We keep hearing the same thing from small plastics moulders: they have people standing at the press all day cutting flash off warm parts with a knife, and they can't keep them. I want us to build a six-axis robot arm on its own pedestal, with an electric trimming spindle on its hand, that sits on the cell table and does that job. Plan on 4,000 a year. Reach is 717 mm from the base's turning axis to the wrist centre. Payload is 7 kg, with its centre of mass up to 150 mm in front of the tool flange. No axis slower than 340°/s, at least 300° of swing about the base, and it has to come back to a point within 0.05 mm.

It lives in dust, chips and washdown, so the arm is sealed to IP67 and its own wiring stays out of harm's way. Pedestal, arm and trimming tool together stay under 50 kg, because they get moved between cells. The cell tables have four holes for M12 bolts, put in from underneath, on a 345 mm square, and the arm's foot must stand at least 140 mm above the table to clear the scrap. The hand is ISO 9409-1-31.5-4-M5. The spindle is the 48 V, 100 W air-cooled type with a 36 mm clamping body, and the robot must be able to drop it and pick up another tool by itself. People will also hang grippers on it, so give them switched air at 5 bar and a few signals near the hand.

Our controller cabinet exists already: six servo channels at 200 V, 24 V for holding the axes, and one cable to the robot. If the power drops, the arm stays where it is. If the control fails and an axis runs past its end at full speed, I want the customer to swap something small, not a casting.

## Design

**What the brief asks of the joints**

- The load's centre lies 80 + 150 = 230 mm from the wrist centre, so J4 and J5 see 7 × 9.81 × 0.23 = 15.8 N m, plus the wrist's own weight.
- Stretched out, the load hangs 0.33 + 0.337 + 0.23 = 0.90 m from the shoulder, which is 62 N m. With the links I estimate 114 N m at J2 and 52 N m at J3.
- At 797 mm, one arc-minute of play at the base is 0.23 mm, over four times the allowed error.
- The hardest structural case is an overrun, not the payload.

**Design decisions**

1. **Link lengths.** J2 stands 50 mm forward and 330 mm up. The upper arm is 330 mm, and the forearm is 335 mm with a 35 mm offset. The reach is 50 + 330 + √(335² + 35²) = 717 mm.

2. **Strain-wave reducers on all six axes.** A planetary gearbox with even one arc-minute of backlash fails the 0.05 mm target. Ratios run from 30:1 at J6 to 85:1 at J2, each unit with a crossed-roller output bearing.

3. **Motors beside the reducers, joined by toothed belts.** A 600 W motor in line with the J2 reducer is 113 mm long and would end 86 + 8 + 113 = 207 mm from the middle. With the motor lying across the turret below the joint, the cover ends at 129 mm. Belts also trim the ratios. The price is six belts to tension, so every motor sits on a slotted plate.

4. **Torque and speed.** Rated torque is the lower of the motor's torque through the gearing at 75% and the reducer's average limit.

| Axis | Needed, N m | Rated, N m | Speed, °/s | Motor, rpm |
|---|---|---|---|---|
| J1 | acceleration only | 64 (peak 127) | 450 | 5,090 |
| J2 | 114 (estimate) | 119 | 380 | 5,380 |
| J3 | 52 (estimate) | 58 | 520 | 5,520 |
| J4 | 15.8 + wrist | 19.8 | 550 | 5,500 |
| J5 | 15.8 + wrist | 19.8 | 545 | 5,450 |
| J6 | load off its axis | 11.8 | 1,000 | 6,000 |

 The motors are 600 W at J2, 400 W at J1 and J3, and 140 W in the wrist axes, all good for 6,000 rpm. Each has a spring brake. At J2 it holds 3 × 85 = 255 N m, twice the load.

5. **Forks at J2, J3 and J5; single bearings at J1, J4 and J6.** A fork puts the reducer on the left and a thin ball bearing on a removable stub on the right. At J2 and J3 the stub is hollow, 42 mm in bore, and passes the wiring. Only the reducer locates the link there; the other bearing's outer ring floats on a 120 N wave spring, so the castings' widths can vary without jamming the bearings. J1 and J4 have hollow reducers with the wiring up the middle.

6. **J6 driven from the forearm.** Its motor is 88 mm long and the wrist barrel is 77 mm across. The motor therefore stays in the forearm and drives through the J5 stub and a pair of mitre gears. They sit before the 30:1 reducer, which divides their backlash by 30. J5's motion turns J6, and the controller must correct for it.

7. **Wrist faces that drive by friction.** The J5 output has ten M3 screws of class 12.9 at 20 mm radius. At 2 N m each gives 3.3 kN, so the face holds 10 × 3,330 × 0.15 × 0.020 = 100 N m against a 39 N m peak. The tool flange has room for only six, which hold 47 N m against 16. A 5 mm dowel runs on into the reducer there and takes a hard brake stop.

8. **Stops that are consumed.** Two degrees past its range each of the axes J1 to J3 starts to crush aluminium. With the load's centre at the flange, J1 brings 235 J at full speed. With it 150 mm in front, J1 brings 7 × (0.947² − 0.797²) × 7.85² / 2 = 56 J more and shortens a square tube by 291 J / 12 kN = 24 mm. The tube is 40 mm long, as one of 34 mm would have only 10 mm left for its folds. J2 and J3 crush pairs of 9 mm pads, 12 mm long. With the load in front, J2 brings 156 + 38 = 194 J and shortens them by 6.4 mm, and J3 brings 71 + 43 = 114 J and shortens them by 4.4 mm. Stops placed for the load at the flange would let the arm turn up to 0.6° too far at J2 and 1.3° at J3, where castings could meet first, so these ranges end 1° and 2° earlier, at −99° and 144° and at −68° and 208°. A rigid stop would put the same energy into the castings.

9. **Structure.** Base, turret, upper arm, elbow, forearm and wrist are A356 castings with 4.5 mm general walls. Iron would weigh about 2.7 times as much and break the 50 kg limit. A J2 overrun with the load 150 mm in front tips the base with 2 × 23 kN × 0.158 m = 7.3 kN m, or 22 kN in each of two M10 bolts on the 168 mm square, and 31 kN in a single one when it tips over a corner. Class 8.8 would come close to its proof load of 34 kN, so the bolts are of class 12.9, tightened with 60 N m to about 33 kN. Bare heads would press on the aluminium feet with 310 N/mm²; hardened washers bring that down to 150. The same moment must pass J1's reducer, whose twelve M4 screws on a 77 mm circle would see 4 × 7.3 kN m / (12 × 0.077 m) = 32 kN each; even class 12.9 breaks at 11 kN. The pedestal is a welded S235 pyramid with a 12 mm foot, 3 mm sides and a 20 mm top, whose four pads are milled to 19.5 mm.

10. **Sealing.** Lip seals and the sealed reducers of J5 and J6 close the turning gaps. Cast covers sit on 2 mm foam squeezed to 1.3 mm by pads under their screws, so their rims need no machining; an O-ring would need a groove and a machined rim. Flat plates have 1.5 mm foam set to 1 mm by steel spacers.

11. **Wiring.** One 78-contact socket feeds a harness that runs inside the arm. At J1 the twist spreads over 1,080 mm (170° / 1.08 m = 157°/m), and at J4 over 730 mm. At J2 and J3 it winds like a clock spring in the right cheek. Three plug pairs and a hose union under the elbow hood let the wrist's harness be changed alone. Two solenoid valves, four air outlets and an 8-pin socket sit in the forearm's top.

12. **Tool.** A pneumatic changer carries two bent bars and a slit clamp bored to 36 mm. A spring keeps it locked when its air fails, as a plain one could drop the spindle if a hose burst. The changer and spindle are fed by an outside line of eight wires and four hoses in six clamps, because they come from the cell's cabinet.

**Making, at 4,000 a year**

- Six main castings: gravity die with sand cores, 1.5 mm stock, only seats, joint faces and holes machined.
- Covers and hood: pressure die-cast A380, 2.5 mm walls, 3° draft. One forearm cover serves both sides.
- Pedestal and flat plates: laser-cut. The pedestal's pads, threads and dowel holes come after welding.
- Motor plates and tie brackets: stamped. Gaskets: steel-rule die.
- Pulleys, caps, stubs, shafts, tool flange: turned, then milled. The steel shafts' seal tracks are hardened and ground. The aluminium stubs' tracks are bare in the model and need hard anodising.
- Cable tubes: moulded acetal.
- Bought: motors, reducers, belts, bearings, seals, mitre gears, connectors, valves, changer, spindle.

**Assembly and service**

1. Lay the J1 slider and crush tubes in the base, lower the turret with its reducer, and bolt from below. Fit the J1 motor and belt through the floor.
2. Lower the upper arm between the cheeks. Fit the J2 reducer from the left, then bearing and stub from the right, then input, motor and belt.
3. Do the same at J3, with the elbow slanting in so its stop bolts follow their tracks.
4. Build wrist and forearm aside, with their harness and covers, push the J4 reducer into the elbow and bolt it from behind. Add the J4 belt and motor.
5. Thread the main harness up to the elbow, join the two there, close the other covers, set the robot on its two dowels, and add the tool.

Most belts are reached under a cover. The J1 belt needs the robot lifted off and its harness undone.

**Check against the brief**

- Reach 717 mm: met.
- Payload 7 kg at 150 mm: to be tested. On estimated link masses J2 has only 4% in hand, so its average torque over a cycle must first be worked out from weighed links.
- 340°/s on every axis: met; the slowest is 380°/s.
- 300° of swing: met, 340°.
- 0.05 mm repeatability: to be tested.
- IP67: to be tested. It covers immersion, not jets, so the washdown's pressure has to be asked and tested too.
- Under 50 kg: met, 41.6 kg estimated.
- M12 on 345 mm, at least 140 mm up: met, 160 mm.
- ISO flange (four M5 on 31.5 mm), 36 mm spindle body, tool change, air (four outlets) and signals (six inputs): met; the air outlets sit about 230 mm behind the wrist centre.
- One cable to the controller: met; an earth lead runs beside it. The cabinet's 200 V and 24 V suit the motors and brakes; whether a channel gives J2's 4 A, 12 A at peak, is a question for the buyer.
- Arm's own wiring out of harm's way: met, it runs inside; the tool's line is outside.
- Holds without power: met; the brakes hold 255 N m against 114 at J2, 127 against 52 at J3, and 39 against 15.8 plus the wrist at J4 and J5.
- Overrun costs only small parts: to be tested at J1 and J3, where the reducers must be inspected afterwards and J1's tube is changed with the turret lifted off; missed at J2, whose overrun breaks J1's screws, at J4 to J6, which have no stops, and at J3 with the forearm rolled, which only the controller prevents.

Weak spots: in the last 10° of J3 at each end the controller must limit the forearm's roll. The outside tool line bends to an estimated 16 to 19 mm radius at the extremes, where 20 mm is usual, so it will wear first; this stays open until longer loops or moved clamps keep 20 mm.

Next, all before release, as the model below has none of them yet:

1. J4 to J6: add stops that crush a small spare part. J4 turns 380° and J6 720°, more than a fixed stop allows, so each needs a dragged link or less range; for J5 a place in the fork has to be found.
2. J3: move the pads to catch it before those 10° begin. With 2° to the stop and 4° to crush, this cuts its range from 276° to 244°, and the elbow, which is fitted at −65°, needs another way in past the pads.
3. J2: crush a longer, softer part, or give J1 a larger bearing and screws, until J1 survives the overrun. J3's 2 × 16 kN × 0.064 m = 2.1 kN m turns the upper arm against J2's reducer, whose peak is 184 N m, so a test must show whether that survives.

design.py (build123d, millimetres) builds the pieces and their assembly, and ends with product, the parts list, where each made piece names the folder of its shop programs. Part 1 of 5:

FILE: design.py
"""Six-axis industrial robot arm, 717 mm reach and 7 kg payload, on a pedestal, with a trimming spindle."""

import math
from collections import defaultdict, namedtuple
from functools import cache

from build123d import *


# ---------------------------------------------------------------- Axes
# Each link is drawn in its own frame: x forward, z up, y to the robot's left.
# Belts and reducers lie on the left, the cables on the right.
SHOULDER_X, SHOULDER_Z = 50, 330
ARM_LENGTH = 330
ELBOW_OFFSET = 35
FOREARM_LENGTH = 335
FLANGE_X = 80
POSE = {"J1": -19, "J2": -21, "J3": -65, "J4": -28, "J5": -17, "J6": 15}
# The controller ends every range, and in the last 10 degrees of J3 it also narrows the forearm's roll
RANGE = {"J1": (-170, 170), "J2": (-99, 144), "J3": (-68, 208), "J4": (-190, 190), "J5": (-125, 125), "J6": (-360, 360)}
# An overrun of a main axis crushes soft aluminium, which is then renewed. With the rated load 150 before the flange, at full speed, J1 brings 291 J and shortens a tube by 24 (12 kN),
# J2 brings 194 J and shortens two pads by 6.4 (23 kN each), and J3 brings 114 J and shortens two pads by 4.4 (16 kN each)
STOP_MARGIN = 2  # degrees from the end of a range to its stop
STOPS = {joint: (RANGE[joint][0] - STOP_MARGIN, RANGE[joint][1] + STOP_MARGIN) for joint in ("J1", "J2", "J3")}
STOP_BOLT, STOP_BOLT_LENGTH = {"J1": 8, "J3": 10}, 16  # socket screws, whose heads strike
PAD_D, PAD_LENGTH, PAD_SPIGOT = 9, 12, 4

# ---------------------------------------------------------------- Shop sizes
WALL, DRAFT, STOCK = 4.5, 1.5, 1.5  # castings: wall, draft angle, machining stock
CORE_PRINT = 12  # how far a core reaches beyond its casting
COVER_WALL, COVER_DRAFT = 2.5, 3
GASKET, GASKET_GAP = 1.5, 1  # closed-cell foam under the flat plates: as cut, and as squeezed
SPACER = (4.3, 6.5, GASKET_GAP)  # one sits in the gasket at each of a plate's screws, and sets the squeeze
SPACER_HOLE = SPACER[1] - 0.3  # the foam keeps its spacers captive
FOAM, FOAM_GAP = 2, 1.3  # closed-cell foam under the cast covers, whose rims are not machined
LEAD_IN = 0.5
PITCH = {3: 0.5, 4: 0.7, 5: 0.8, 6: 1, 8: 1.25, 10: 1.5, 12: 1.75, 16: 1.5}
TAP_DRILL = {3: 2.5, 4: 3.3, 5: 4.2, 6: 5, 8: 6.8, 10: 8.5, 12: 10.2, 16: 14.5}
CLEARANCE = {3: 3.4, 4: 4.5, 5: 5.5, 6: 6.6, 8: 9, 10: 11}
HEAD = {3: 5.5, 4: 7, 5: 8.5, 6: 10, 8: 13, 10: 16}

# ---------------------------------------------------------------- Drives, all
# Servo motors: square flange, diameter over its corners, pilot, bolt circle and thread, shaft, key, thread in the shaft's end, lengths of stator, brake and encoder.
Motor = namedtuple("Motor", "flange corners pilot circle thread shaft key end stator brake encoder")
MOTOR_600 = Motor(60, 80, 50, 70, 4, 14, 5, 5, 72, 23, 18)
MOTOR_400 = MOTOR_600._replace(stator=52)
MOTOR_140 = Motor(40, 53, 30, 45, 3, 8, 2, 3, 52, 21, 15)
# Belts: pitch, width, depth of the pitch line over the pulley, the tooth gap's root radius, depth and tip radius, back, middle plane over the motor's face.
Belt = namedtuple("Belt", "pitch width line root depth tip back plane")
BELT_5M = Belt(5, 9, 0.57, 1.56, 2.16, 0.5, 1.7, 14)  # tooth gaps for HTD 5M
BELT_3M = Belt(3, 6, 0.38, 0.91, 1.28, 0.3, 1.2, 8.5)  # and for HTD 3M
PULLEY_FLANGE, PULLEY_FLANK = 1.5, 7  # a gap's flanks open by 7 degrees each
# Belt stages: belt, teeth at the motor, teeth at the reducer, belt length.
Stage = namedtuple("Stage", "belt driver driven length")
STAGE = {"J1": Stage(BELT_5M, 28, 38, 290), "J2": Stage(BELT_5M, 28, 28, 435), "J3": Stage(BELT_5M, 33, 28, 510),
         "J4": Stage(BELT_3M, 30, 36, 183), "J5": Stage(BELT_3M, 30, 36, 282), "J6": Stage(BELT_3M, 30, 36, 435)}
RATIO = {"J1": 50, "J2": 85, "J3": 75, "J4": 50, "J5": 50, "J6": 30}
# Cup reducers: flange, its bolt circle and bolts, body, reach from the flange to the output face, mouth, pilot for the cap, output, its circle and thread.
Cup = namedtuple("Cup", "flange circle bolts body reach mouth pilot output output_circle thread")
CUP_25 = Cup(107, 96, 10, 86, 36, 67, 67, 58, 42, 8)
CUP_20 = Cup(93, 82, 8, 72, 28, 56, 62, 45, 32, 6)
CUP_FLANGE, CUP_FLOOR = 8, -16
# Hollow reducers: fixed ring, its height and circle, output ring, its height, skirt and circle, bolts, pilot, input shaft, its bore and length.
Hollow = namedtuple("Hollow", "fixed fixed_h fixed_circle ring ring_h skirt ring_circle thread bolts pilot shaft bore tail")
HOLLOW_25 = Hollow(86, 12, 77, 115, 18, 3, 105, 4, 12, 80, 38, 29, 25.5)
HOLLOW_17 = Hollow(60, 12, 50, 80, 14, 0, 72, 3, 8, 54, 25, 19, 20)
# Flat reducers: size, flexible spline and mouth, in one outside.
Flat = namedtuple("Flat", "size spline mouth")
FLAT_20, FLAT_17 = Flat(20, 51, 34), Flat(17, 46, 47)
FLAT_D, FLAT_LENGTH, FLAT_OUTPUT = 68, 22, 54
J5_CIRCLE, J5_OUTPUT_CIRCLE, J6_CIRCLE = 58, 40, 61
J5_BOLTS, J5_GRIP = 12, 6  # places on each of the two circles of J5, and the wrist's wall under the output's screws
J5_GENERATOR, J6_GENERATOR = (4.5, 15), (-2, 11.5)  # the ends of the wave generators' hubs, from the reducer's input face
LARGE_SEAL, SMALL_SEAL = (20, 26, 4), (10, 16, 4)  # between the grease and the belts
SPIGOT = 2  # how deep a reducer stands in its pilot
PLATE_60, PLATE_40 = 4, 3  # motor plates
PLATE_60_SLOTS = [(x, y) for x in (40.5, 56.5) for y in (-22, 22)]
PLATE_40_SLOTS = [(0, -29), (0, 29)]
SLOT_TRAVEL = {60: 4, 40: 3}
BAR_PITCH = 74  # screws of a tie bar


def pitch_radius(belt, teeth):
    return belt.pitch * teeth / (2 * math.pi)


def centres(joint):
    """Distance between the pulleys of a joint's belt."""
    s = STAGE[joint]
    straight = (s.length - s.belt.pitch * (s.driver + s.driven) / 2) / 2
    return round(straight - (pitch_radius(s.belt, s.driven) - pitch_radius(s.belt, s.driver)) ** 2 / (2 * straight), 1)


def polar(radius, angle, u=0, v=0):
    return u + radius * math.cos(math.radians(angle)), v + radius * math.sin(math.radians(angle))


# ---------------------------------------------------------------- Pedestal
PEDESTAL_FOOT, PEDESTAL_TOP, PEDESTAL_HEIGHT = 400, 220, 160
FOOT_THICK, TOP_PLATE, TOP_THICK, SIDE_THICK = 12, 20, 19.5, 3  # the top as cut, and at its four milled pads
FOOT_OPENING, FOOT_BOLTS, TOP_OPENING = 320, 345, 150

# ---------------------------------------------------------------- Base
BASE_PLATE, BASE_PAD, BASE_BOLTS = 200, 38, 168
BASE_DOWELS, DOWEL_D, DOWEL_LENGTH = [(71, 71), (71, -71)], 8, 20  # in the front feet
BASE_SLOT = (DOWEL_D + 1, DOWEL_D + 0.02)  # one dowel places the base, and the other only clocks it, in a slot that points at the first
PLATE_BOTTOM, PLATE_TOP = 7, 18
COLUMN_D, COLUMN_TOP = 180, 152
BOX_REAR, BOX_WIDTH, BOX_ROOF, BOX_SLOPE = -140, 124, 122, 12
J1_FACE, J1_DECK = 136, 128  # the deck that carries the J1 reducer
J1_MOTOR_FACE = 102
J1_SEAL = (115, 127, 5)
J1_STOP_R, GROOVE_WIDTH, GROOVE_FLOOR = 77, 17, COLUMN_TOP - 8  # the groove in which the turret's stop bolt runs
# On the left the groove is deeper, and holds a slider between two crush tubes; the bolt strikes the slider's tooth from either side
CRUSH_TUBE, CRUSH_WALL, CRUSH_R = 12, 1.5, J1_STOP_R - 1.5
SLIDER_ANGLE, CRUSH_ANGLE, SLIDER_WIDTH = 22, 30, 14
CHANNEL_FLOOR, CHANNEL_ANGLE = GROOVE_FLOOR - CRUSH_TUBE, SLIDER_ANGLE + 2 * CRUSH_ANGLE + 1.5
FLOOR_OUTLINE = [(0, 0, 89), (-126.5, 44, 12), (-126.5, -44, 12)]
FLOOR_SCREWS = [polar(83, a) for a in (-120, -72, -24, 24, 72, 120)] + [(-86, -62), (-86, 62), (-131, -48), (-131, 48), (-132.5, 0)]
PANEL_Z, PANEL_WIDTH, PANEL_HEIGHT, PANEL_THICK = 67, 118, 102, 6  # connector plate
PANEL_SCREWS = [(u, v) for u in (-53, 0, 53) for v in (-45, 45)]
SOCKET_AT, BATTERY_AT, AIR_AT, EARTH_AT = (0, 18), (-8, -20), (40.5, -15), (38, -33)  # on the connector plate
SOCKET_SCREWS = [(u, SOCKET_AT[1] + v) for u in (-41.5, 41.5) for v in (-16, 16)]
LID_HOLES, CASE_HOLES, CASE_SEAT = [(-37, 0), (37, 0)], [(-37, -7), (37, 7)], 3  # the battery case has two screws of its own under its lid
BOARD_LENGTH, BOARD_WIDTH, BOARD_THICK = 52, 28, 1.6  # battery board
BOARD_HOLES = [(-21, 0), (21, 0)]
BOARD_PLUGS = {"J1": (-13, 7), "J2": (-12, -8)}  # pin 1 of the cells' and the encoders' socket
BRACKET_AT = 50  # the tie bracket's post in the base

# ---------------------------------------------------------------- Turret
NECK_BOTTOM, NECK_FOOT = COLUMN_TOP + 1, COLUMN_TOP + 12
TURRET_INNER, TURRET_SEAM, TURRET_COVER = 76, 112, 16
CHEEK_R = 66
TURRET_SIDE = [(SHOULDER_X, SHOULDER_Z, CHEEK_R), (-67, 237, 14), (-67, 186, 14), (45, 186, 14)]
TURRET_BODY = [(16, 235, 12), (-68, 235, 12), (-68, 184, 12), (26, 184, 12)]
# The neck flows from the round foot into the bridge between the cheeks: height, back, front, width, fullness.
TURRET_NECK = [(NECK_FOOT, -89.5, 89.5, 179, 0.55), (180, -76, 74, 172, 0.69), (197, -68, 57, 166, 0.81), (214, -64, 41, 162, 0.9), (232, -60, 24, 160, 0.95)]
NOTCH_AT, NOTCH_R, NOTCH_WALL = (-53, 264), 15.5, 4  # room for the arm when it lies back and crushes its pads
TURRET_NOTCH = [(*at, NOTCH_R) for at in (NOTCH_AT, (-80, 400), (-200, 400), (-200, 226))]
TURRET_POCKET = [(SHOULDER_X, SHOULDER_Z, CHEEK_R - 6), (-21, 304, 14), (*NOTCH_AT, -NOTCH_R - NOTCH_WALL), (-67, 232, 8), (-67, 185, 8), (45, 185, 8)]
TURRET_SCREWS = [polar(60, a, SHOULDER_X, SHOULDER_Z) for a in (0, 90, 140)] + [(-75, 236), (-73, 180), (50, 180), (79, 246)]
J2_SEAT = 86
J2_DROP = 120.5  # the motor lies midway between the bridge's roof and the J1 reducer's boss
J2_MOTOR = (SHOULDER_X - math.sqrt(centres("J2") ** 2 - J2_DROP ** 2), SHOULDER_Z - J2_DROP)
TURRET_BAR = (16, 236)
BRIDGE_HALF, BRIDGE_INSET = TURRET_SEAM - 6, 1.7
J2_PAD_Y, J2_PAD_LEVERS = 68, (158, 90)  # the pads stand on lugs beside the cheeks, behind the bridge and before the neck
STUB_FLANGE, STUB_CIRCLE, STUB_PILOT, STUB_BORE = 86, 77, 68, 42  # the hollow stubs of J2 and J3
STUB_WALL = 8
STUB_BEARING, STUB_SEAL, STUB_BUSH = (50, 65, 7), (55, 65, 5), (38, STUB_BORE, 30)
# A bracket on the turning link's hub reaches out through each stub, and holds the inner end of the harness's spiral: its tie's height, its foot's place and holes
LOOP_TIES, LOOP_FOOT_AT, LOOP_HOLES = {"J2": 142, "J3": 114}, -2.6, [(0, -4.2), (0, 4.2)]
WAVE_SPRING, WAVES, WAVE_ROOM = (59, 64.5, 0.5), 5, 1.5  # behind the stub's bearing, whose outer ring floats
STUB_FLOAT = 0.5  # between that ring and the seal: twice what the two castings and the reducer scatter together
J2_SEAL, J3_SEAL, J4_SEAL = (86, 96, 5), (72, 82, 5), (80, 90, 5)

# ---------------------------------------------------------------- Upper arm
LINK_GAP = 2
BARREL_HALF = TURRET_INNER - LINK_GAP
ARM_INNER, ARM_SEAM, ARM_COVER = 60, 86, 18
ARM_TRUNK = [(0, 0, CHEEK_R), (10, 180, 14), (-38, 180, 14), (-151, 115, -100)]  # its back is hollow over the turret's bridge
ARM_SIDE = [(0, ARM_LENGTH, 52), (-38, 116, 14), (30, 128, 14)]
ARM_SCREWS = [(40, 185), (36, 123), (-44, 111), (-46, 228)]
ARM_SCREWS += [(-46, 300), (46, 300)]  # these keep the gasket squeezed round J3
SCOOP_R, SCOOP_FLOORS = 78.5, ((-65, -78), (210, 67))  # room for the forearm at the two ends of J3; each floor by its angle and depth
SCOOP_ENDS = ((-74.5, 64), (212.5, 70))  # each scoop's angle and start: the pads are crushed before the forearm's covers land
SCOOP_HUB = 70  # the cheeks stay whole within this radius of J3, and back the pads
J3_SEAT, J3_SETBACK = 68, 12
J3_MOTOR = (-J3_SETBACK, ARM_LENGTH - math.sqrt(centres("J3") ** 2 - J3_SETBACK ** 2))
ARM_BAR, ARM_BAR_SEAT = (-4, 161), 16  # its posts are tall, so that their threads end above the scoop
LID_Z, LID_LENGTH, LID_WIDTH = -68, 112, 46  # lid under the barrel
LID_SCREWS = [(u, v) for u in (-17, 17) for v in (-42, 0, 42)]

# ---------------------------------------------------------------- Elbow
ELBOW_HALF, ELBOW_FRONT = ARM_INNER - LINK_GAP, 70
ELBOW_SIDE = [(0, 0, 50), (84, 4, 12), (84, 62, 12), (-20, 113, 12), (-84, 20, 12)]
HOOD_ANGLE, HOOD_DISTANCE, HOOD_SHIFT = 147, 54, 27  # the hood's joint: its normal, distance from J3, middle
HOOD_LENGTH, HOOD_WIDTH = 142, 114
HOOD_ROOF = [(88, -25, 12), (16, 42, 14), (-20, 46, 14), (-54, 22, 12), (-72, -25, 12)]
HOOD_SCREWS = [(u, v) for u in (-62, 62) for v in (-48, 48)]
J4_FACE, J4_DECK, J4_MOTOR_FACE = 46, 38, 21.5
ELBOW_BAR = -28
J3_STOP = (57, 30)  # a stop bolt on each flank lands on a pad in the arm's cheek
BELT_WAY = (20, 40, 5)  # a recess in the deck, through which the J4 belt passes the end of its motor's shaft
FACET_SCREW = (-2, 18)  # a screw blanks an equipment thread on each front corner

# ---------------------------------------------------------------- Forearm and wrist
FOREARM_ROOT = ELBOW_FRONT + LINK_GAP
FORK_INNER, FORK_FLOOR, FOREARM_SEAM, FOREARM_COVER = 40, 46, 53, 11.5
NOSE_R, FOREARM_HALF = 41, 46
FORK_GAP = [(274, 0, -13), (209, -100, 12), (500, -100, 12), (500, 100, 12), (209, 100, 12)]
FOREARM_SCREWS = [(x, s * z) for x, z in ((82, 37), (135, 40), (205, 41.5), (272, 39), (322, 37), (365, 21)) for s in (-1, 1)]
J5_MOTOR_X, J6_MOTOR_X = FOREARM_LENGTH - centres("J5"), FOREARM_LENGTH - centres("J6")
TOOL_SOCKET, LINE_POST = (192, -8), (142, 16)
LINE_THREAD = 7  # the stud of a line clamp
VALVE_AT, VALVE_FACE, VALVE_SEAT = (106, 6), 43, 37  # the valve block lies under a wall that is machined on both sides
VALVE_OUTLETS, VALVE_EXHAUST = [(u, v) for u in (-7, 7) for v in (2, 14)], (0, -5)  # the exhaust must not blow into the sealed arm
VALVE_PORTS = [*VALVE_OUTLETS, VALVE_EXHAUST]
VALVE_SCREWS = [(0, -12.5), (0, 23)]
TOP_SEAT = 46
WRIST_R, WRIST_LEFT, WRIST_RIGHT, WRIST_NOSE = 38, 20, -34, 45
J5_BEARING, J5_SEAL = (40, 52, 7), (45, 52, 4)
J5_BOSS, J5_LIP, J5_STUB_FLANGE = 37.5, 1, 49  # the right cheek's boss: its inner face, and the shoulder for its seal
J5_BOSS_END = J5_BOSS + J5_LIP + J5_SEAL[2] + J5_BEARING[2]
J5_STUB_CIRCLE, J5_STUB_PILOT, J5_CAP_CIRCLE, J6_CAP_PILOT = 30, 23, 42, 40
MITRE_TEETH, MITRE_BACK = 20, 21  # module 1; from the wrist centre to the back of a gear
SHAFT_BEARING = 46  # from the wrist centre to the outer face of the outer bearings

# ---------------------------------------------------------------- Tool, along x from the flange
CHANGER_D, CHANGER_MASTER, CHANGER_PLATE = 76, 30, 46
MODULE_START, MODULE_END = 19, 62  # the contact module parts where the changer does
MASTER_SEAT, MASTER_ROW = CHANGER_D / 2 - 1, 21  # the flats on the master's rim stand in one row, clear of the forearm when the wrist is folded
# Its air ports by their angle, and by how far their fittings are swivelled; cooling air passes on to the plate's elbows
MASTER_PORTS = {"lock": (212, 35), "unlock": (238, 50), "cooling 1": (302, 130), "cooling 2": (328, 145)}
MASTER_PAD, MASTER_PAD_HEIGHT = 270, 3  # between them, a pad carries the bracket of the tool line's last clamp
LINE_BRACKET_HOLES, LINE_BRACKET_REACH, LINE_BRACKET_THICK = [(-4.5, 0), (4.5, 0)], 39, 6
CLAMP_START, CLAMP_END, TOOL_TIP = 165, 210, 475
TOOL_BAR_Y, TOOL_BAR_THICK = 27, 5
TOOL_BAR_FEET = [(12, -13), (12, 13)]
TOOL_BAR_SCREWS = (175, 200)
CLAMP_SCREWS, CLAMP_SCREW_Z, CLAMP_SLIT = (177, 198), 24, 1.5
ISO_CIRCLE, ISO_PILOT, ISO_BORE = 31.5, 40, 20  # tool flange to ISO 9409-1-31.5-4-M5
ISO_DOWEL, ISO_DOWEL_ANGLE = 5, 45
DOWEL_SLOT = (ISO_DOWEL + 1, ISO_DOWEL + 0.02)  # the pilot centres the changer's master, and the dowel only clocks it, in a radial slot
FLANGE_DOWEL, DOWEL_REACH = 20, 5  # its length, and how far it stands out on each side of the flange: into the tool, and into the J6 reducer's output
OUTPUT_SLOT = (ISO_DOWEL + 0.5, DOWEL_SLOT[1], DOWEL_REACH + 0.5)  # there it drives in a radial slot, beside the pilot's bore
FLANGE_SCREWS = [polar(ISO_CIRCLE / 2, a) for a in (120, 150, 210, 240, 300, 330)]  # sunk between the standard's threads
SPINDLE_D = 36


# ================================================================ Places
def facing(origin, normal, across=(1, 0, 0)):
    return Plane(origin, across, normal).location


def side(y, x=0, z=0):
    """A place on a link's flank, looking outward."""
    return facing((x, y, z), (0, y, 0))


def sides(y, points):
    return [side(y, x, z) for x, z in points]


def up(z, x=0, y=0):
    return Pos(x, y, z)


def down(z, x=0, y=0):
    return facing((x, y, z), (0, 0, -1))


def ahead(x, y=0, z=0):
    return facing((x, y, z), (1, 0, 0), (0, 1, 0))


def behind(x, y=0, z=0):
    return facing((x, y, z), (-1, 0, 0), (0, 1, 0))


def circle_of(at, count, diameter, start=0):
    return [at * Pos(*polar(diameter / 2, start + 360 * k / count)) for k in range(count)]


def j5_housing_bolts(at):
    return circle_of(at, J5_BOLTS, J5_CIRCLE, 180 / J5_BOLTS)


def j5_output_bolts(at):
    """The two places toward the wrist's nose stay empty, as the mitre gear of J6 passes there."""
    return circle_of(at, J5_BOLTS, J5_OUTPUT_CIRCLE, 180 / J5_BOLTS)[1:-1]


def spread(at, points):
    return [at * Pos(u, v) for u, v in points]


def lifted(places, height):
    return [at * Pos(0, 0, height) for at in places]


def square_of(size):
    return [(u * size / 2, v * size / 2) for u, v in ((1, 1), (-1, 1), (-1, -1), (1, -1))]


FLIP = Rot(180, 0, 0)


# ================================================================ Shapes
def rounded(length, width, radius, u=0, v=0):
    """The corners of a rounded rectangle, for outline()."""
    return [(u + a * (length / 2 - radius), v + b * (width / 2 - radius), radius) for a, b in ((1, 1), (-1, 1), (-1, -1), (1, -1))]


def tangents(corners, inset=0):
    """For each corner circle (u, v, r): its centre, its radius and the angles at which an outline comes and goes."""
    rings = [(Vector(u, v), r - inset) for u, v, r in corners]
    normals = [math.atan2((b - a).Y, (b - a).X) - math.acos((ra - rb) / (b - a).length) for (a, ra), (b, rb) in zip(rings, rings[1:] + rings[:1])]
    return [(c, r, normals[k - 1], normals[k]) for k, (c, r) in enumerate(rings)]


def outline(corners, inset=0):
    """A face of lines and arcs round the circles (u, v, r), anticlockwise; a negative r makes a hollow corner."""
    arcs = []
    for centre, r, come, go in tangents(corners, inset):
        turn = (go - come) % math.tau - (math.tau if r < 0 else 0)
        arcs.append([centre + Vector(math.cos(a), math.sin(a)) * r for a in (come, come + turn / 2, go)])
    edges = [e for a, b in zip(arcs, arcs[1:] + arcs[:1]) for e in (Edge.make_three_point_arc(*a), Edge.make_line(a[2], b[0]))]
    return Face(Wire(edges))


def prism(corners, height, inset=0, draft=0):
    """An outline raised from z = 0, narrowing by the draft."""
    face = outline(corners, inset)
    return Solid.extrude_taper(face, (0, 0, height), draft) if draft else Solid.extrude(face, (0, 0, height))


def oval(x0, x1, width, fullness):
    """A section for a loft, of four curves whose handles reach toward the corners by the fullness: 0.55 gives an ellipse."""
    middle, a, b = Vector((x0 + x1) / 2, 0), Vector((x1 - x0) / 2, 0), Vector(0, width / 2)
    return Wire([Edge.make_bezier(*(middle + p for p in (u, u + v * fullness, v + u * fullness, v))) for u, v in ((a, b), (b, -a), (-a, -b), (-b, a))])


def slope(height, angle=DRAFT):
    return height * math.tan(math.radians(angle))


def slab(corners, y0, y1, inset=0, draft=DRAFT, edges=(0, 0)):
    """A side outline (x, z) from y = -y0 out to y = -y1, where it has its named size; edges: radii at the two faces."""
    solid = prism(corners, y1 - y0, inset - slope(y1 - y0, draft), draft)
    for radius, end in zip(edges, (0, -1)):
        if radius:
            solid = solid.fillet(radius, solid.faces().sort_by(Axis.Z)[end].edges())
    return Plane.XZ.offset(y0).location * solid


def left(shape):
    """The same shape on the robot's left."""
    return shape.mirror(Plane.XZ)


def both(shape):
    return [shape, left(shape)]


def across(corners, half, inset=0, edge=0):
    """A side outline across a whole link, drafted both ways from the middle."""
    right = slab(corners, 0, half, inset, edges=(0, edge))
    return right.fuse(left(right))


def peg(at, d, height, draft=0):
    """A cylinder or drafted boss from a place along its z (or back, if height is negative); d holds at the place."""
    at, d2 = (at if height > 0 else at * FLIP), d - 2 * slope(abs(height), draft)
    return at * (Solid.make_cone(d / 2, d2 / 2, abs(height)) if draft else Solid.make_cylinder(d / 2, abs(height)))


def block(x0, x1, y0, y1, z0, z1):
    return Solid.make_box(x1 - x0, y1 - y0, z1 - z0, Plane((x0, y0, z0)))


def turned(profile):
    """A solid of revolution about z from (diameter, z) points."""
    return Solid.revolve(Face(Wire.make_polygon([(d / 2, 0, z) for d, z in profile])), 360, Axis.Z)


def ring(bore, outside, z0, z1):
    return turned([(bore, z0), (outside, z0), (outside, z1), (bore, z1)])


def sector(radius, width, angle):
    """A face along an arc, which reaches equally to both sides of +x."""
    inner, outer = ([polar(radius + s * width / 2, s * k * angle / 2) for k in (-1, 0, 1)] for s in (-1, 1))
    return Face(Wire([e for a, b in ((inner, outer), (outer, inner)) for e in (Edge.make_three_point_arc(*a), Edge.make_line(a[2], b[0]))]))


def blended(shape, radius, chosen=lambda edge: True):
    """Rounds the hollow edges where two cast bodies meet."""
    solid = shape.solid()

    def hollow(edge):
        normals = [face.normal_at(edge @ 0.5) for face in solid.faces() if edge in face.edges()]
        return normals[0].dot(normals[-1]) < 0.97 and solid.is_inside(edge @ 0.5 + (normals[0] - normals[-1]).normalized() * 0.15)
    return solid.fillet(radius, [edge for edge in solid.edges() if chosen(edge) and hollow(edge)])


def take(*tools):
    add(list(tools), mode=Mode.SUBTRACT)


# ================================================================ Machined features
# Each cuts the piece that is being built, from a place on its face inward, and is listed for the machine programs.
Cut = namedtuple("Cut", "kind places size depth fit lead_in", defaults=[False])
CUTS = []


def faced(at, corners, stock=STOCK + 3):
    """A flat face inside an outline: all that stands above the place goes."""
    take(at * prism(corners, stock))
    CUTS.append(Cut("face", [at], corners, stock, False))


def spotfaced(places, d, stock=STOCK + 1):
    take(*[peg(at, d, stock) for at in places])
    CUTS.append(Cut("bore", lifted(places, stock), d, stock, False))


def bored(at, d, depth, fit=False, lead_in=False):
    """A milled bore; a fit is finished to size, and always has a lead-in."""
    c = LEAD_IN if fit or lead_in else 0
    take(at * turned([(0, -depth), (d, -depth), *([(d, -c)] if c else []), (d + 2 * c, 0), (0, 0)]))
    CUTS.append(Cut("bore", [at], d, depth, fit, bool(c)))


def slotted(at, length, width, depth):
    """A milled slot for a dowel, along x of its place, with a lead-in."""
    ends = [(s * (length - width) / 2, 0, width / 2) for s in (1, -1)]
    take(at * FLIP * prism(ends, depth), at * FLIP * prism(ends, LEAD_IN, -LEAD_IN, 45))
    CUTS.append(Cut("keyseat", [at], (length, width), depth, True, True))


def drilled(places, d, depth, reamed=False):
    take(*[peg(at, d, -depth) for at in places])
    CUTS.append(Cut("drill", places, d, depth, reamed))


def sunk(places, d, depth):
    """Flat-bottomed holes for screw heads."""
    take(*[peg(at, d, -depth) for at in places])
    CUTS.append(Cut("sink", places, d, depth, False))


def tapped(places, thread, depth, through=False):
    """Threaded to depth; a blind hole is drilled three pitches further."""
    core, end = TAP_DRILL[thread], depth + 3 * PITCH[thread]
    below = [(0, -depth)] if through else [(0, -end - slope(core / 2, 20)), (core, -end), (core, -depth)]
    take(*[at * turned([*below, (thread, -depth), (thread, 0), (0, 0)]) for at in places])
    CUTS.append(Cut("tap", places, thread, depth, through))


def jig_drilled(places, d, depth):
    """Small holes in a cast face, on which no set-up of the mill looks."""
    take(*[peg(at, d, -depth - 1) for at in lifted(places, 1)])
    CUTS.append(Cut("jig", places, d, depth, False))


def pad_holes(places):
    jig_drilled(places, PAD_SPIGOT, PAD_SPIGOT + 2)


MARK_D, MARK_DEPTH = 2, 1


def marked(*places):
    """Zero marks: with a joint at 0, the dots on its two links stand side by side."""
    jig_drilled(list(places), MARK_D, MARK_DEPTH)


# ================================================================ Pedestal
SIDE_RUN = (PEDESTAL_FOOT - PEDESTAL_TOP) / 2
SIDE_RISE = PEDESTAL_HEIGHT - TOP_THICK - FOOT_THICK
SIDE_ANGLE = math.degrees(math.atan2(SIDE_RISE, SIDE_RUN))
SIDE_LENGTH = math.hypot(SIDE_RUN, SIDE_RISE) - SIDE_THICK * SIDE_RUN / SIDE_RISE
SIDE_FOOT = PEDESTAL_FOOT / 2 - SIDE_THICK * math.sin(math.radians(SIDE_ANGLE)) - 1
SIDE_TOP = SIDE_FOOT - SIDE_LENGTH * math.cos(math.radians(SIDE_ANGLE))


def make_pedestal_foot():
    with BuildPart() as foot:
        with BuildSketch():
            RectangleRounded(PEDESTAL_FOOT, PEDESTAL_FOOT, 4)
            RectangleRounded(FOOT_OPENING, FOOT_OPENING, 20, mode=Mode.SUBTRACT)
        extrude(amount=FOOT_THICK)
        tapped(spread(up(FOOT_THICK), square_of(FOOT_BOLTS)), 12, FOOT_THICK, through=True)  # bolted from under the table
    return foot.part


def make_pedestal_side():
    with BuildPart() as plate:
        with BuildSketch():
            Polygon((-SIDE_FOOT, 0), (SIDE_FOOT, 0), (SIDE_TOP, SIDE_LENGTH), (-SIDE_TOP, SIDE_LENGTH), align=None)
        extrude(amount=SIDE_THICK)
    return plate.part


def make_pedestal_top():
    with BuildPart() as top:
        with BuildSketch():
            RectangleRounded(PEDESTAL_TOP, PEDESTAL_TOP, 6)
            Circle(TOP_OPENING / 2, mode=Mode.SUBTRACT)
        extrude(amount=TOP_PLATE)
        for u, v in square_of(BASE_PLATE - BASE_PAD + 18):  # a pad under each of the robot's feet
            faced(up(TOP_THICK, u, v), rounded(BASE_PAD + 22, BASE_PAD + 22, 10), TOP_PLATE - TOP_THICK)
        tapped(spread(up(TOP_THICK), square_of(BASE_BOLTS)), 10, TOP_THICK, through=True)
        drilled(spread(up(TOP_THICK), BASE_DOWELS), DOWEL_D, TOP_THICK, reamed=True)
    return top.part


# ================================================================ Base
J1_MOTOR_AT = Pos(-centres("J1"), 0, J1_MOTOR_FACE) * Rot(0, 0, 180)
BASE_BRACKET = down(J1_MOTOR_FACE + PLATE_60, BRACKET_AT)
RAIL_FACE = rounded(32, 64, 10, 48.5)
BRACKET_HOLES = [(0, -7), (0, 7)]
PANEL_AT = behind(BOX_REAR, 0, PANEL_Z)
PANEL_WINDOW, FLOOR_RIM = rounded(PANEL_WIDTH - 23, PANEL_HEIGHT - 22, 6), 11.5
FLOOR_AT = down(PLATE_BOTTOM + 1.5)
CHANNEL_AT = up(CHANNEL_FLOOR) * Rot(0, 0, 90)
BOARD_AT = down(J1_MOTOR_FACE + PLATE_60, 0, -58)
EARTH_POST = down(J1_MOTOR_FACE + PLATE_60, 0, 58)  # for the connector plate's earth strap
EARTH_SEAT, BASE_CLAMP = side(BOX_WIDTH / 2 - 1.5, -118, 98), side(BOX_WIDTH / 2 - 1, -112, 55)  # on the box's left flank
EARTH_BOSS = 12.5  # how far the boss reaches in from its seat


def rails(motor_at, height):
    """The two cast rails under a large motor's plate, along z of its place."""
    return [motor_at * Pos(0, 0, -height) * prism(rounded(30, 15, 7, 48.5, v), height + STOCK, draft=DRAFT) for v in (-22, 22)]


def under_roof(shape, inset=0):
    return shape - Pos(BOX_REAR, 0, BOX_ROOF - inset) * Rot(0, -BOX_SLOPE, 0) * block(-50, 200, -100, 100, 0, 100)


@cache
def base_skin():
    rise = COLUMN_TOP - PLATE_BOTTOM
    box = up(PLATE_BOTTOM) * prism(rounded(120, BOX_WIDTH + 2, 8, BOX_REAR + 56), rise, draft=1)
    box = under_roof(box)
    column = peg(up(PLATE_BOTTOM), COLUMN_D + 2 * slope(rise, 1), rise + STOCK, 1)
    with BuildPart() as skin:
        add(up(PLATE_BOTTOM) * prism(rounded(BASE_PLATE, BASE_PLATE, 10), PLATE_TOP - PLATE_BOTTOM, draft=3))
        fillet(skin.faces().sort_by(Axis.Z)[-1].edges(), 2)
        add(blended(column + box.fillet(4, box.faces().sort_by(Axis.Z)[-1].edges()), 6))
        add(blended(skin.part, 4), mode=Mode.REPLACE)
        for u, v in square_of(BASE_PLATE - BASE_PAD):
            add(down(PLATE_BOTTOM, u, v) * prism(rounded(BASE_PAD, BASE_PAD, 10), PLATE_BOTTOM + STOCK, draft=3))
        top = COLUMN_TOP + STOCK
        wall = lambda s, z: (2 * J1_STOP_R + s * (GROOVE_WIDTH - 2 * slope(top - z)), z)
        groove = lambda floor: turned([wall(-1, floor), wall(1, floor), wall(1, top), wall(-1, top)])
        ends = CHANNEL_AT * Solid.extrude_taper(sector(J1_STOP_R, 2 * GROOVE_WIDTH, CHANNEL_ANGLE), (0, 0, top - CHANNEL_FLOOR), -DRAFT)
        take(groove(GROOVE_FLOOR), groove(CHANNEL_FLOOR) & ends)
    return skin.part


@cache
def base_core():
    bore = COLUMN_D - 2 * WALL
    box = under_roof(up(PLATE_TOP) * prism(rounded(104, BOX_WIDTH - 8, 6, BOX_REAR + 63), COLUMN_TOP, draft=1), WALL)
    with BuildPart() as core:
        add(peg(up(PLATE_TOP), bore + 2 * slope(COLUMN_TOP - PLATE_TOP, 1), GROOVE_FLOOR - WALL - PLATE_TOP, 1))
        fillet(core.faces().sort_by(Axis.Z)[-1].edges(), 4)
        add(box)
        take(turned([(0, J1_DECK - STOCK), (92, J1_DECK - STOCK), (100, J1_DECK + 5), (130, J1_DECK + 5), (138, COLUMN_TOP), (0, COLUMN_TOP)]))
        hanging = J1_MOTOR_AT * Pos(0, 0, PLATE_60) * FLIP
        take(*rails(hanging, 30), BASE_BRACKET * Pos(0, 0, -35) * prism(rounded(14, 29, 6), 35 + STOCK, draft=DRAFT))
        take(*[peg(at, 8, -32, -DRAFT) for at in lifted(spread(BOARD_AT, BOARD_HOLES), STOCK)], peg(EARTH_POST * up(STOCK), 10, -32, -DRAFT))
        take(CHANNEL_AT * up(-WALL) * Solid.extrude(sector(J1_STOP_R, GROOVE_WIDTH + 2 * WALL + 2, CHANNEL_ANGLE + 14), (0, 0, 20)))
        take(peg(EARTH_SEAT, 11, -EARTH_BOSS), peg(BASE_CLAMP, 14, -13.5))
        add(up(-CORE_PRINT) * prism(FLOOR_OUTLINE, CORE_PRINT + PLATE_TOP + 1, FLOOR_RIM))
        add(PANEL_AT * Pos(0, 0, -14) * prism(PANEL_WINDOW, 18 + CORE_PRINT))
        add(turned([(0, J1_DECK - 3), (65, J1_DECK - 3), (65, J1_FACE + 3.5), (118, J1_FACE + 3.5), (121, COLUMN_TOP + CORE_PRINT), (0, COLUMN_TOP + CORE_PRINT)]))
    return core.part


def make_base():
    with BuildPart() as base:
        add(base_skin() - base_core())
        # Underside: feet, floor joint, rails
        for u, v in square_of(BASE_PLATE - BASE_PAD):
            faced(down(0, u, v), rounded(BASE_PAD + 4, BASE_PAD + 4, 10))
        drilled(spread(down(0), square_of(BASE_BOLTS)), CLEARANCE[10], PLATE_TOP)
        hole, slot = spread(down(0), BASE_DOWELS)
        bored(hole, DOWEL_D, DOWEL_LENGTH / 2 + 1, fit=True)
        slotted(slot * Rot(0, 0, 90), *BASE_SLOT, DOWEL_LENGTH / 2 + 1)
        faced(FLOOR_AT, [(u, v, r + 1) for u, v, r in FLOOR_OUTLINE], FLOOR_AT.position.Z + STOCK)
        tapped(spread(FLOOR_AT, FLOOR_SCREWS), 4, 6.1)
        faced(J1_MOTOR_AT * Pos(0, 0, PLATE_60) * FLIP, RAIL_FACE, 2.5)
        tapped(spread(J1_MOTOR_AT * Pos(0, 0, PLATE_60) * FLIP, PLATE_60_SLOTS), 5, 8)
        faced(BASE_BRACKET, rounded(22, 34, 10), 2.5)
        tapped(spread(BASE_BRACKET, BRACKET_HOLES), 4, 8)
        spotfaced([*spread(BOARD_AT, BOARD_HOLES), EARTH_POST], 20)
        tapped(spread(BOARD_AT, BOARD_HOLES), 3, 7.5)
        tapped([EARTH_POST], 4, 8)
        spotfaced([down(J1_DECK)], 86)
        # Top: reducer seat and seal
        faced(up(COLUMN_TOP), rounded(190, 190, 90))
        bored(up(COLUMN_TOP), J1_SEAL[1], J1_SEAL[2], fit=True)
        bored(up(J1_FACE + SPIGOT + 3), HOLLOW_25.fixed + 6, 3)
        bored(up(J1_FACE + SPIGOT), HOLLOW_25.fixed, SPIGOT, fit=True)
        drilled(circle_of(up(J1_FACE), HOLLOW_25.bolts, HOLLOW_25.fixed_circle, 15), CLEARANCE[4], J1_FACE - J1_DECK)
        spotfaced(spread(up(PLATE_TOP - 1), square_of(BASE_BOLTS)), 22)
        # Back: joint of the connector plate
        faced(PANEL_AT, rounded(BOX_WIDTH + 10, 140, 10), 6)
        tapped(spread(PANEL_AT, PANEL_SCREWS), 4, 7.5)
        # Left flank: the earth lead's seat, which stays bare, and the tool line's clamp
        spotfaced([EARTH_SEAT], 14)
        tapped([EARTH_SEAT], 4, 8)
        spotfaced([BASE_CLAMP], 16)
        tapped([BASE_CLAMP], 6, LINE_THREAD + 0.5)
        jig_drilled([CHANNEL_AT * Rot(0, 0, s * (SLIDER_ANGLE + CRUSH_ANGLE) / 2) * ahead(COLUMN_D / 2, 0, 2.2) for s in (-1, 1)], 4, 7)  # drains of the groove
        marked(side(COLUMN_D / 2, 0, COLUMN_TOP - 3))
    return base.part


SLIDER_HEIGHT = COLUMN_TOP - CHANNEL_FLOOR
SLIDER_TOOTH = round(2 * J1_STOP_R * math.sin(math.radians(STOPS["J1"][1])) - HEAD[STOP_BOLT["J1"]], 1)
CRUSH_LENGTH = round(2 * slope(CRUSH_R, CRUSH_ANGLE / 2), 1)


def slider_blank():
    """As it is cut from the plate."""
    with BuildPart() as blank:
        with BuildSketch():
            add(Pos(-J1_STOP_R) * sector(J1_STOP_R, SLIDER_WIDTH, SLIDER_ANGLE))
        extrude(amount=SLIDER_HEIGHT)
    return blank.part


def make_stop_slider():
    with BuildPart() as slider:
        add(slider_blank())
        for s in (-1, 1):
            faced(up(CRUSH_TUBE, 0, s * (SLIDER_TOOTH / 2 + 8)), rounded(34, 16, 6.5), SLIDER_HEIGHT - CRUSH_TUBE)
    return slider.part


def make_crush_tube():
    """Square tube along y, mitred so that both its ends point at the J1 axis."""
    with BuildPart() as tube:
        with BuildSketch(Plane.XZ):
            Rectangle(CRUSH_TUBE, CRUSH_TUBE)
            Rectangle(CRUSH_TUBE - 2 * CRUSH_WALL, CRUSH_TUBE - 2 * CRUSH_WALL, mode=Mode.SUBTRACT)
        extrude(amount=CRUSH_LENGTH, both=True)
        take(*[Pos(0, s * CRUSH_LENGTH / 2) * Rot(0, 0, s * (90 + CRUSH_ANGLE / 2)) * block(0, 40, -20, 20, -20, 20) for s in (-1, 1)])
    return tube.part


# ================================================================ Turret
J1_OUTPUT = J1_FACE + HOLLOW_25.fixed_h + HOLLOW_25.ring_h
J2_AT = (SHOULDER_X, SHOULDER_Z)
J2_MOTOR_AT = side(J2_SEAT + 8, *J2_MOTOR)
TURRET_BAR_AT = side(-TURRET_INNER - 11, *TURRET_BAR)
J1_STOP_AT = down(NECK_BOTTOM, 0, -J1_STOP_R)
TUBE_COLLAR = 2
LUG_WIDTH, LUG_SEAT = 20, 18


def j2_pad_seats(y):
    """The rear and the front pad's seat: each looks at the face of the arm that lands on it, the back of a cheek and the front of the trunk."""
    back = tangents(ARM_SIDE, -0.5 - slope(ARM_SEAM + STOCK - J2_PAD_Y))[0]
    front = tangents(ARM_TRUNK, -slope(BARREL_HALF - J2_PAD_Y))[0]
    seats = []
    for (centre, radius, _, normal), end, lever, s in zip((back, front), STOPS["J2"], J2_PAD_LEVERS, (-1, 1)):
        out = radius + centre.dot(Vector(math.cos(normal), math.sin(normal))) + PAD_LENGTH
        seats.append(Pos(SHOULDER_X, y, SHOULDER_Z) * Rot(0, end - math.degrees(normal), 0) * behind(out, 0, s * lever))
    return seats


def j2_lugs():
    """The lugs under the right-hand pads: each joins the cheek, and is braced to the bridge or the neck."""
    rear, front = j2_pad_seats(0)
    corner = lambda seat, along, under=0: (*tuple((seat * Pos(0, along, -3 - under)).position)[::2], 3)
    half = LUG_SEAT / 2 - 3
    outlines = [[corner(rear, -20), corner(rear, half), corner(rear, half, 6), (-76, 200, 3)], [corner(front, -half), corner(front, half), (26, 214, 3), (44, 180, 3)]]
    return [slab(corners, J2_PAD_Y - LUG_WIDTH / 2, J2_PAD_Y + LUG_WIDTH / 2, draft=0) for corners in outlines]


def turret_notch(wall=0):
    return Plane.XZ.offset(-BRIDGE_HALF).location * prism(TURRET_NOTCH, 2 * BRIDGE_HALF, -wall)


def bar_holes(at):
    return spread(at, [(-BAR_PITCH / 2, 0), (BAR_PITCH / 2, 0)])


def window(at, corners, depth):
    """The core of an opening in a cheek's floor."""
    return at * Pos(0, 0, -depth) * prism(corners, depth + 2)


def cheek_core(corners, floor, seam, screws, boss, inset=0):
    """The pocket of a right-hand cheek, between the bosses of its cover's screws."""
    pocket = slab(corners, floor, seam + CORE_PRINT, inset, draft=0, edges=(2, 0))
    return pocket.cut(*[peg(at, boss, seam - floor + CORE_PRINT + 2) for at in sides(1 - floor, screws)])


def turret_neck(wall=0):
    """The neck's outside, or with a wall its room; the front leans, so its wall takes more length."""
    return Solid.make_loft([up(z) * oval(x0 + wall, x1 - 1.4 * wall, width - 2 * wall, n) for z, x0, x1, width, n in TURRET_NECK])


@cache
def turret_skin():
    with BuildPart() as skin:
        add(both(slab(TURRET_SIDE, TURRET_INNER, TURRET_SEAM + STOCK, edges=(2, 0))))
        add(blended(across(TURRET_BODY, BRIDGE_HALF, inset=BRIDGE_INSET) + turret_neck(), 6))
        take(turret_notch())
        add([lug for right in j2_lugs() for lug in both(right)])
        add(peg(up(NECK_BOTTOM - STOCK), COLUMN_D, NECK_FOOT - NECK_BOTTOM + STOCK))
    return skin.part

@cache
def turret_core():
    floor = TURRET_INNER + 5
    pocket = cheek_core(TURRET_POCKET, floor, TURRET_SEAM, TURRET_SCREWS, 10)
    with BuildPart() as core:
        add(across(TURRET_BODY, TURRET_INNER, inset=WALL + 1, edge=3))
        take(turret_notch(NOTCH_WALL))
        add(turret_neck(WALL) & block(-100, 100, -TURRET_INNER + 2, TURRET_INNER - 2, 150, 250))
        add(peg(up(NECK_BOTTOM + WALL), COLUMN_D - 16, NECK_FOOT - NECK_BOTTOM - WALL + 1) & block(-100, 100, -TURRET_INNER + 3, TURRET_INNER - 3, 150, 250))
        take(turned([(0, 150), (130, 150), (126, J1_OUTPUT + 11.5), (96, J1_OUTPUT + 11.5), (88, J1_OUTPUT + 8), (0, J1_OUTPUT + 8)]), peg(J1_STOP_AT, 18, -24))
        add(turned([(0, NECK_BOTTOM - CORE_PRINT), (121, NECK_BOTTOM - CORE_PRINT), (119, J1_OUTPUT - STOCK), (24, J1_OUTPUT - STOCK), (24, J1_OUTPUT + 10), (0, J1_OUTPUT + 10)]))
        add(pocket.cut(peg(side(-TURRET_INNER, *J2_AT), STUB_FLANGE + 4, STUB_WALL + STOCK), *[peg(at, 12, 7 + STOCK) for at in bar_holes(side(-floor + 1, *TURRET_BAR))]))
        add(left(pocket).cut(peg(side(TURRET_INNER, *J2_AT), 2 * CHEEK_R, J2_SEAT + STOCK - TURRET_INNER), *rails(J2_MOTOR_AT, 14)))
        add(window(side(floor, *J2_MOTOR), rounded(69, 64, 8), 9))
        add(window(side(-floor, -1.5, 203), rounded(57, 46, 14), 9))
        add(peg(side(-TURRET_INNER + 3, *J2_AT), STUB_PILOT - 2 * STOCK, 20))
        add(peg(side(TURRET_INNER - 3, *J2_AT), CUP_25.body - 2 * STOCK, 20))
    return core.part


def stub_seat(at):
    """Where a hollow stub is bolted to a right-hand cheek."""
    spotfaced([at], STUB_FLANGE + 1)
    bored(at, STUB_PILOT, STUB_WALL, fit=True)
    tapped(circle_of(at, 6, STUB_CIRCLE, 30), 4, STUB_WALL, through=True)


def cup_seat(at, cup, wall):
    """Where a cup reducer is bolted to a left-hand cheek."""
    spotfaced([at], cup.flange + 1)
    bored(at, cup.body, wall, fit=True)
    tapped(circle_of(at, cup.bolts, cup.circle), 5, wall, through=True)


def rail_seat(at):
    faced(at, RAIL_FACE, 2.5)
    tapped(spread(at, PLATE_60_SLOTS), 5, 7.5)


def bar_seat(at):
    spotfaced(bar_holes(at), 13)
    tapped(bar_holes(at), 4, 7.5)


def make_turret():
    with BuildPart() as turret:
        add(turret_skin() - turret_core())
        # Underside: the J1 reducer and the cable tube
        faced(down(NECK_BOTTOM), rounded(190, 190, 90))
        spotfaced([down(J1_OUTPUT)], HOLLOW_25.ring + 1)
        bored(down(J1_OUTPUT), HOLLOW_25.pilot, SPIGOT, fit=True)
        bored(down(J1_OUTPUT + SPIGOT), HOLLOW_25.shaft, TUBE_COLLAR)
        bored(down(J1_OUTPUT + SPIGOT + TUBE_COLLAR), HOLLOW_25.bore - 2, 5, lead_in=True)
        tapped(circle_of(down(J1_OUTPUT), HOLLOW_25.bolts, HOLLOW_25.ring_circle, 15), 4, 8)
        tapped([J1_STOP_AT], STOP_BOLT["J1"], STOP_BOLT_LENGTH + 2)
        # Flanks: cover joints, J2 reducer and motor on the left, stub and tie bar on the right
        for y in (-TURRET_SEAM, TURRET_SEAM):
            faced(side(y, 15, 283), rounded(220, 240, 10))
            tapped(sides(y, TURRET_SCREWS), 4, 9)
        cup_seat(side(J2_SEAT, *J2_AT), CUP_25, J2_SEAT - TURRET_INNER)
        rail_seat(J2_MOTOR_AT)
        stub_seat(side(-TURRET_INNER - STUB_WALL, *J2_AT))
        bar_seat(TURRET_BAR_AT)
        pad_holes(j2_pad_seats(-J2_PAD_Y) + j2_pad_seats(J2_PAD_Y))
        marked(side(COLUMN_D / 2, 0, NECK_BOTTOM + 3), ahead(SHOULDER_X + CHEEK_R + 0.8, TURRET_INNER + 4, SHOULDER_Z))
    return turret.part


# ================================================================ Upper arm
J3_AT = (0, ARM_LENGTH)
J3_MOTOR_AT = side(J3_SEAT + 8, *J3_MOTOR) * Rot(0, 0, -90)
ARM_BAR_AT = side(-ARM_INNER - ARM_BAR_SEAT, *ARM_BAR)
ARM_WINDOW = (63, 67)  # the J3 motor goes in through it
# The rear pad of J2 lands beside that window, so the left cheek's back wall is thick there, from a cover screw's boss up to a web that joins it to the motor's rail, below the plate
PAD_WALL, PAD_WEB = rounded(8, 82, 3, J3_MOTOR[0] - ARM_WINDOW[0] / 2 - 4, 149), rounded(18, 14, 3, J3_MOTOR[0] - 30, 193)
HUB_WALL = 8
LID_AT, LID_WINDOW = down(LID_Z), rounded(LID_WIDTH - 24, 64, 8)


def hub_metal(half, cup, seat, seal):
    """What a core leaves standing for a reducer's output on the left and a stub's bearing on the right."""
    inner = seat - cup.reach - HUB_WALL - STOCK
    return [peg(side(half), seal[1] + 4, inner - half), peg(side(-half), STUB_BEARING[1] + 10, -17 - WAVE_ROOM)]


def hub_cores(half, cup, seat):
    depth = half - seat + cup.reach - SPIGOT - STOCK
    return [peg(side(half + CORE_PRINT), cup.body + 4, -depth - CORE_PRINT), peg(side(-half - CORE_PRINT), STUB_BEARING[1] - 7, -22 - CORE_PRINT)]


def hub_seats(half, cup, seat, seal):
    """The seats of a link that turns between two cheeks."""
    face = seat - cup.reach
    bored(side(half), seal[1], seal[2], fit=True)
    spotfaced([side(face + SPIGOT)], cup.body + 2)
    bored(side(face + SPIGOT), cup.output, SPIGOT, fit=True)
    drilled(circle_of(side(face), 8, cup.output_circle), CLEARANCE[cup.thread], HUB_WALL)
    tapped(spread(side(face, LOOP_FOOT_AT), LOOP_HOLES), 3, HUB_WALL + STOCK, through=True)
    bored(side(-half), STUB_BEARING[1], STUB_SEAL[2] + 2 * STUB_FLOAT + STUB_BEARING[2] + WAVE_ROOM, fit=True)
    spotfaced([side(face - HUB_WALL) * FLIP], cup.output_circle + HEAD[cup.thread] + 2)


J3_STOP_R, J3_PAD_Y = math.hypot(*J3_STOP), ARM_INNER + PAD_D / 2


def j3_pad_seats(y):
    """The front and the rear pad's seat: each lies in a plane through the J3 axis, and looks at the stop bolt's head."""
    gap = math.asin((HEAD[STOP_BOLT["J3"]] / 2 + PAD_LENGTH) / J3_STOP_R)
    bolt = math.degrees(math.atan2(J3_STOP[1], J3_STOP[0]))
    return [Pos(0, y, ARM_LENGTH) * Rot(0, -end - bolt - s * math.degrees(gap), 0) * facing((J3_STOP_R * math.cos(gap), 0, 0), (0, 0, -s)) for end, s in zip(STOPS["J3"], (-1, 1))]


def scoops(wall=0):
    """What the folded forearm sweeps as it rolls, down to a floor that spares the J3 motor; and the way of the stop bolts to their pads."""
    axis = lambda angle: up(ARM_LENGTH) * Rot(0, -angle, 0) * up(ELBOW_OFFSET)
    radius = SCOOP_R + wall
    rooms = [axis(end) * ahead(start - wall) * turned([(0, 0), (2 * radius, 0), (2 * radius, 170), (0, 170)]) for end, start in SCOOP_ENDS]
    rooms = [room.fillet(2 + wall, room.edges().filter_by(GeomType.CIRCLE)) for room in rooms]
    rooms = [room & axis(angle) * block(0, 300, -100, 100, *sorted((depth + math.copysign(wall, depth), -2 * depth))) for room, (angle, depth) in zip(rooms, SCOOP_FLOORS)]
    hub = lambda r: peg(side(-100, *J3_AT), 2 * (r - wall), -200)
    half, play = ELBOW_HALF + STOP_BOLT["J3"] + LINK_GAP + wall, HEAD[STOP_BOLT["J3"]] / 2 + LINK_GAP
    backing = 30 if wall else 0  # the cheek is solid from seat to seat
    tracks = [at * block(-J3_STOP_R, play + 3 + wall, -half, half, -backing, 80) - hub(J3_STOP_R - play) for at in j3_pad_seats(0)]
    return [*[room - hub(SCOOP_HUB) for room in rooms], *tracks]


@cache
def arm_skin():
    with BuildPart() as skin:
        add([across(ARM_TRUNK, BARREL_HALF, edge=4), *both(peg(side(-BARREL_HALF - STOCK), 2 * (CHEEK_R - 6), -2 * STOCK, -DRAFT))])
        add(both(slab(ARM_SIDE, ARM_INNER, ARM_SEAM + STOCK, inset=-0.5, edges=(8, 0))))
        add(across(rounded(LID_WIDTH + 2, 24, 4, 0, LID_Z + 12 - STOCK), LID_LENGTH / 2 + 2))
        take(*scoops())
    return skin.part


@cache
def arm_core():
    floor = ARM_INNER + 5
    pocket = cheek_core(ARM_SIDE, floor, ARM_SEAM, ARM_SCREWS, 10, inset=4.5)
    with BuildPart() as core:
        add(across(ARM_TRUNK, BARREL_HALF - WALL, inset=WALL, edge=3))
        take(*both(slab(ARM_SIDE, ARM_INNER, ARM_SEAM, draft=0)), *hub_metal(BARREL_HALF, CUP_25, J2_SEAT, J2_SEAL))
        take(*[peg(at, 11, -12) for at in spread(LID_AT, LID_SCREWS)])
        add(hub_cores(BARREL_HALF, CUP_25, J2_SEAT))
        add(LID_AT * Pos(0, 0, -12) * prism(LID_WINDOW, 14 + CORE_PRINT))
        ring_boss = peg(side(-ARM_INNER, *J3_AT), 104, J3_SEAT + STOCK - ARM_INNER)
        seat = ARM_INNER + ARM_BAR_SEAT - floor + 1  # under their seats the tie bar's posts are thicker, and lean on the walls
        add(pocket.cut(ring_boss, *[peg(at, d, height) for at in bar_holes(side(-floor + 1, *ARM_BAR)) for d, height in ((14, seat - 1), (12, seat + STOCK))]))
        backing = slab(PAD_WALL, ARM_INNER, ARM_SEAM + CORE_PRINT + 1, draft=0), slab(PAD_WEB, ARM_INNER, J3_MOTOR_AT.position.Y - 1, draft=0)
        add(left(pocket).cut(left(ring_boss), *rails(J3_MOTOR_AT, 12), *map(left, backing)))
        take(*scoops(WALL))
        add(window(side(floor, *J3_MOTOR), rounded(*ARM_WINDOW, 8), 9))
        add(window(side(-floor, *J3_MOTOR), rounded(ARM_WINDOW[0] - 13, ARM_WINDOW[1], 8, 6.5), 9))
        add(peg(side(-ARM_INNER + 3, *J3_AT), STUB_PILOT - 2 * STOCK, 20))
        add(peg(side(ARM_INNER - 3, *J3_AT), CUP_20.body - 2 * STOCK, 20))
    return core.part


def make_upper_arm():
    with BuildPart() as arm:
        add(arm_skin() - arm_core())
        for s in (-1, 1):
            faced(side(s * ARM_SEAM, 0, 242), rounded(116, 296, 10))
            tapped(sides(s * ARM_SEAM, ARM_SCREWS), 4, 7.5)
            spotfaced([side(s * BARREL_HALF)], 2 * CHEEK_R + 6)
        hub_seats(BARREL_HALF, CUP_25, J2_SEAT, J2_SEAL)
        cup_seat(side(J3_SEAT, *J3_AT), CUP_20, J3_SEAT - ARM_INNER)
        rail_seat(J3_MOTOR_AT)
        stub_seat(side(-ARM_INNER - STUB_WALL, *J3_AT))
        bar_seat(ARM_BAR_AT)
        pad_holes(j3_pad_seats(-J3_PAD_Y) + j3_pad_seats(J3_PAD_Y))
        faced(LID_AT, rounded(LID_WIDTH + 14, LID_LENGTH + 14, 10))
        tapped(spread(LID_AT, LID_SCREWS), 4, 6.5)
        marked(ahead(CHEEK_R, BARREL_HALF - 5), up(ARM_LENGTH + ARM_SIDE[0][2] + 1, 0, ARM_INNER + 9))
    return arm.part


# ================================================================ Elbow
HOOD_AT = Rot(0, 90 - HOOD_ANGLE, 0) * Pos(HOOD_SHIFT, 0, HOOD_DISTANCE)
J4_MOTOR_AT = facing((J4_MOTOR_FACE, 0, ELBOW_OFFSET + centres("J4")), (1, 0, 0), (0, 0, 1))
J4_PLATE_AT = J4_MOTOR_AT * Pos(0, 0, PLATE_40) * FLIP
ELBOW_BAR_AT = HOOD_AT * Pos(ELBOW_BAR, 0, 0) * Rot(0, 0, 90)
FACETS = [facing((ELBOW_FRONT, s * ELBOW_HALF, 58), (0.6, s * 0.55, 0.58), (0.55, -s * 0.6, 0)) for s in (-1, 1)]
FACET_SCREWS = [at * Pos(FACET_SCREW[0], -s * FACET_SCREW[1]) for s, at in zip((-1, 1), FACETS)]
J3_STOPS_AT = [side(s * ELBOW_HALF, *J3_STOP) for s in (-1, 1)]


def elbow_form(inset, edge):
    """The elbow's outside, or with an inset its room: cut at the hood, at the front and at the two upper front corners."""
    corner = FACETS[0] * block(-80, 80, -80, 80, -inset, 60)
    body = across(ELBOW_SIDE, ELBOW_HALF + (-inset if inset else STOCK), inset, edge)
    return body.cut(HOOD_AT * block(-150, 150, -80, 80, -8 if inset else STOCK, 100), block(J4_DECK if inset else ELBOW_FRONT + STOCK, 150, -80, 80, -80, 150), *both(corner))


@cache
def elbow_skin():
    return elbow_form(0, 7)
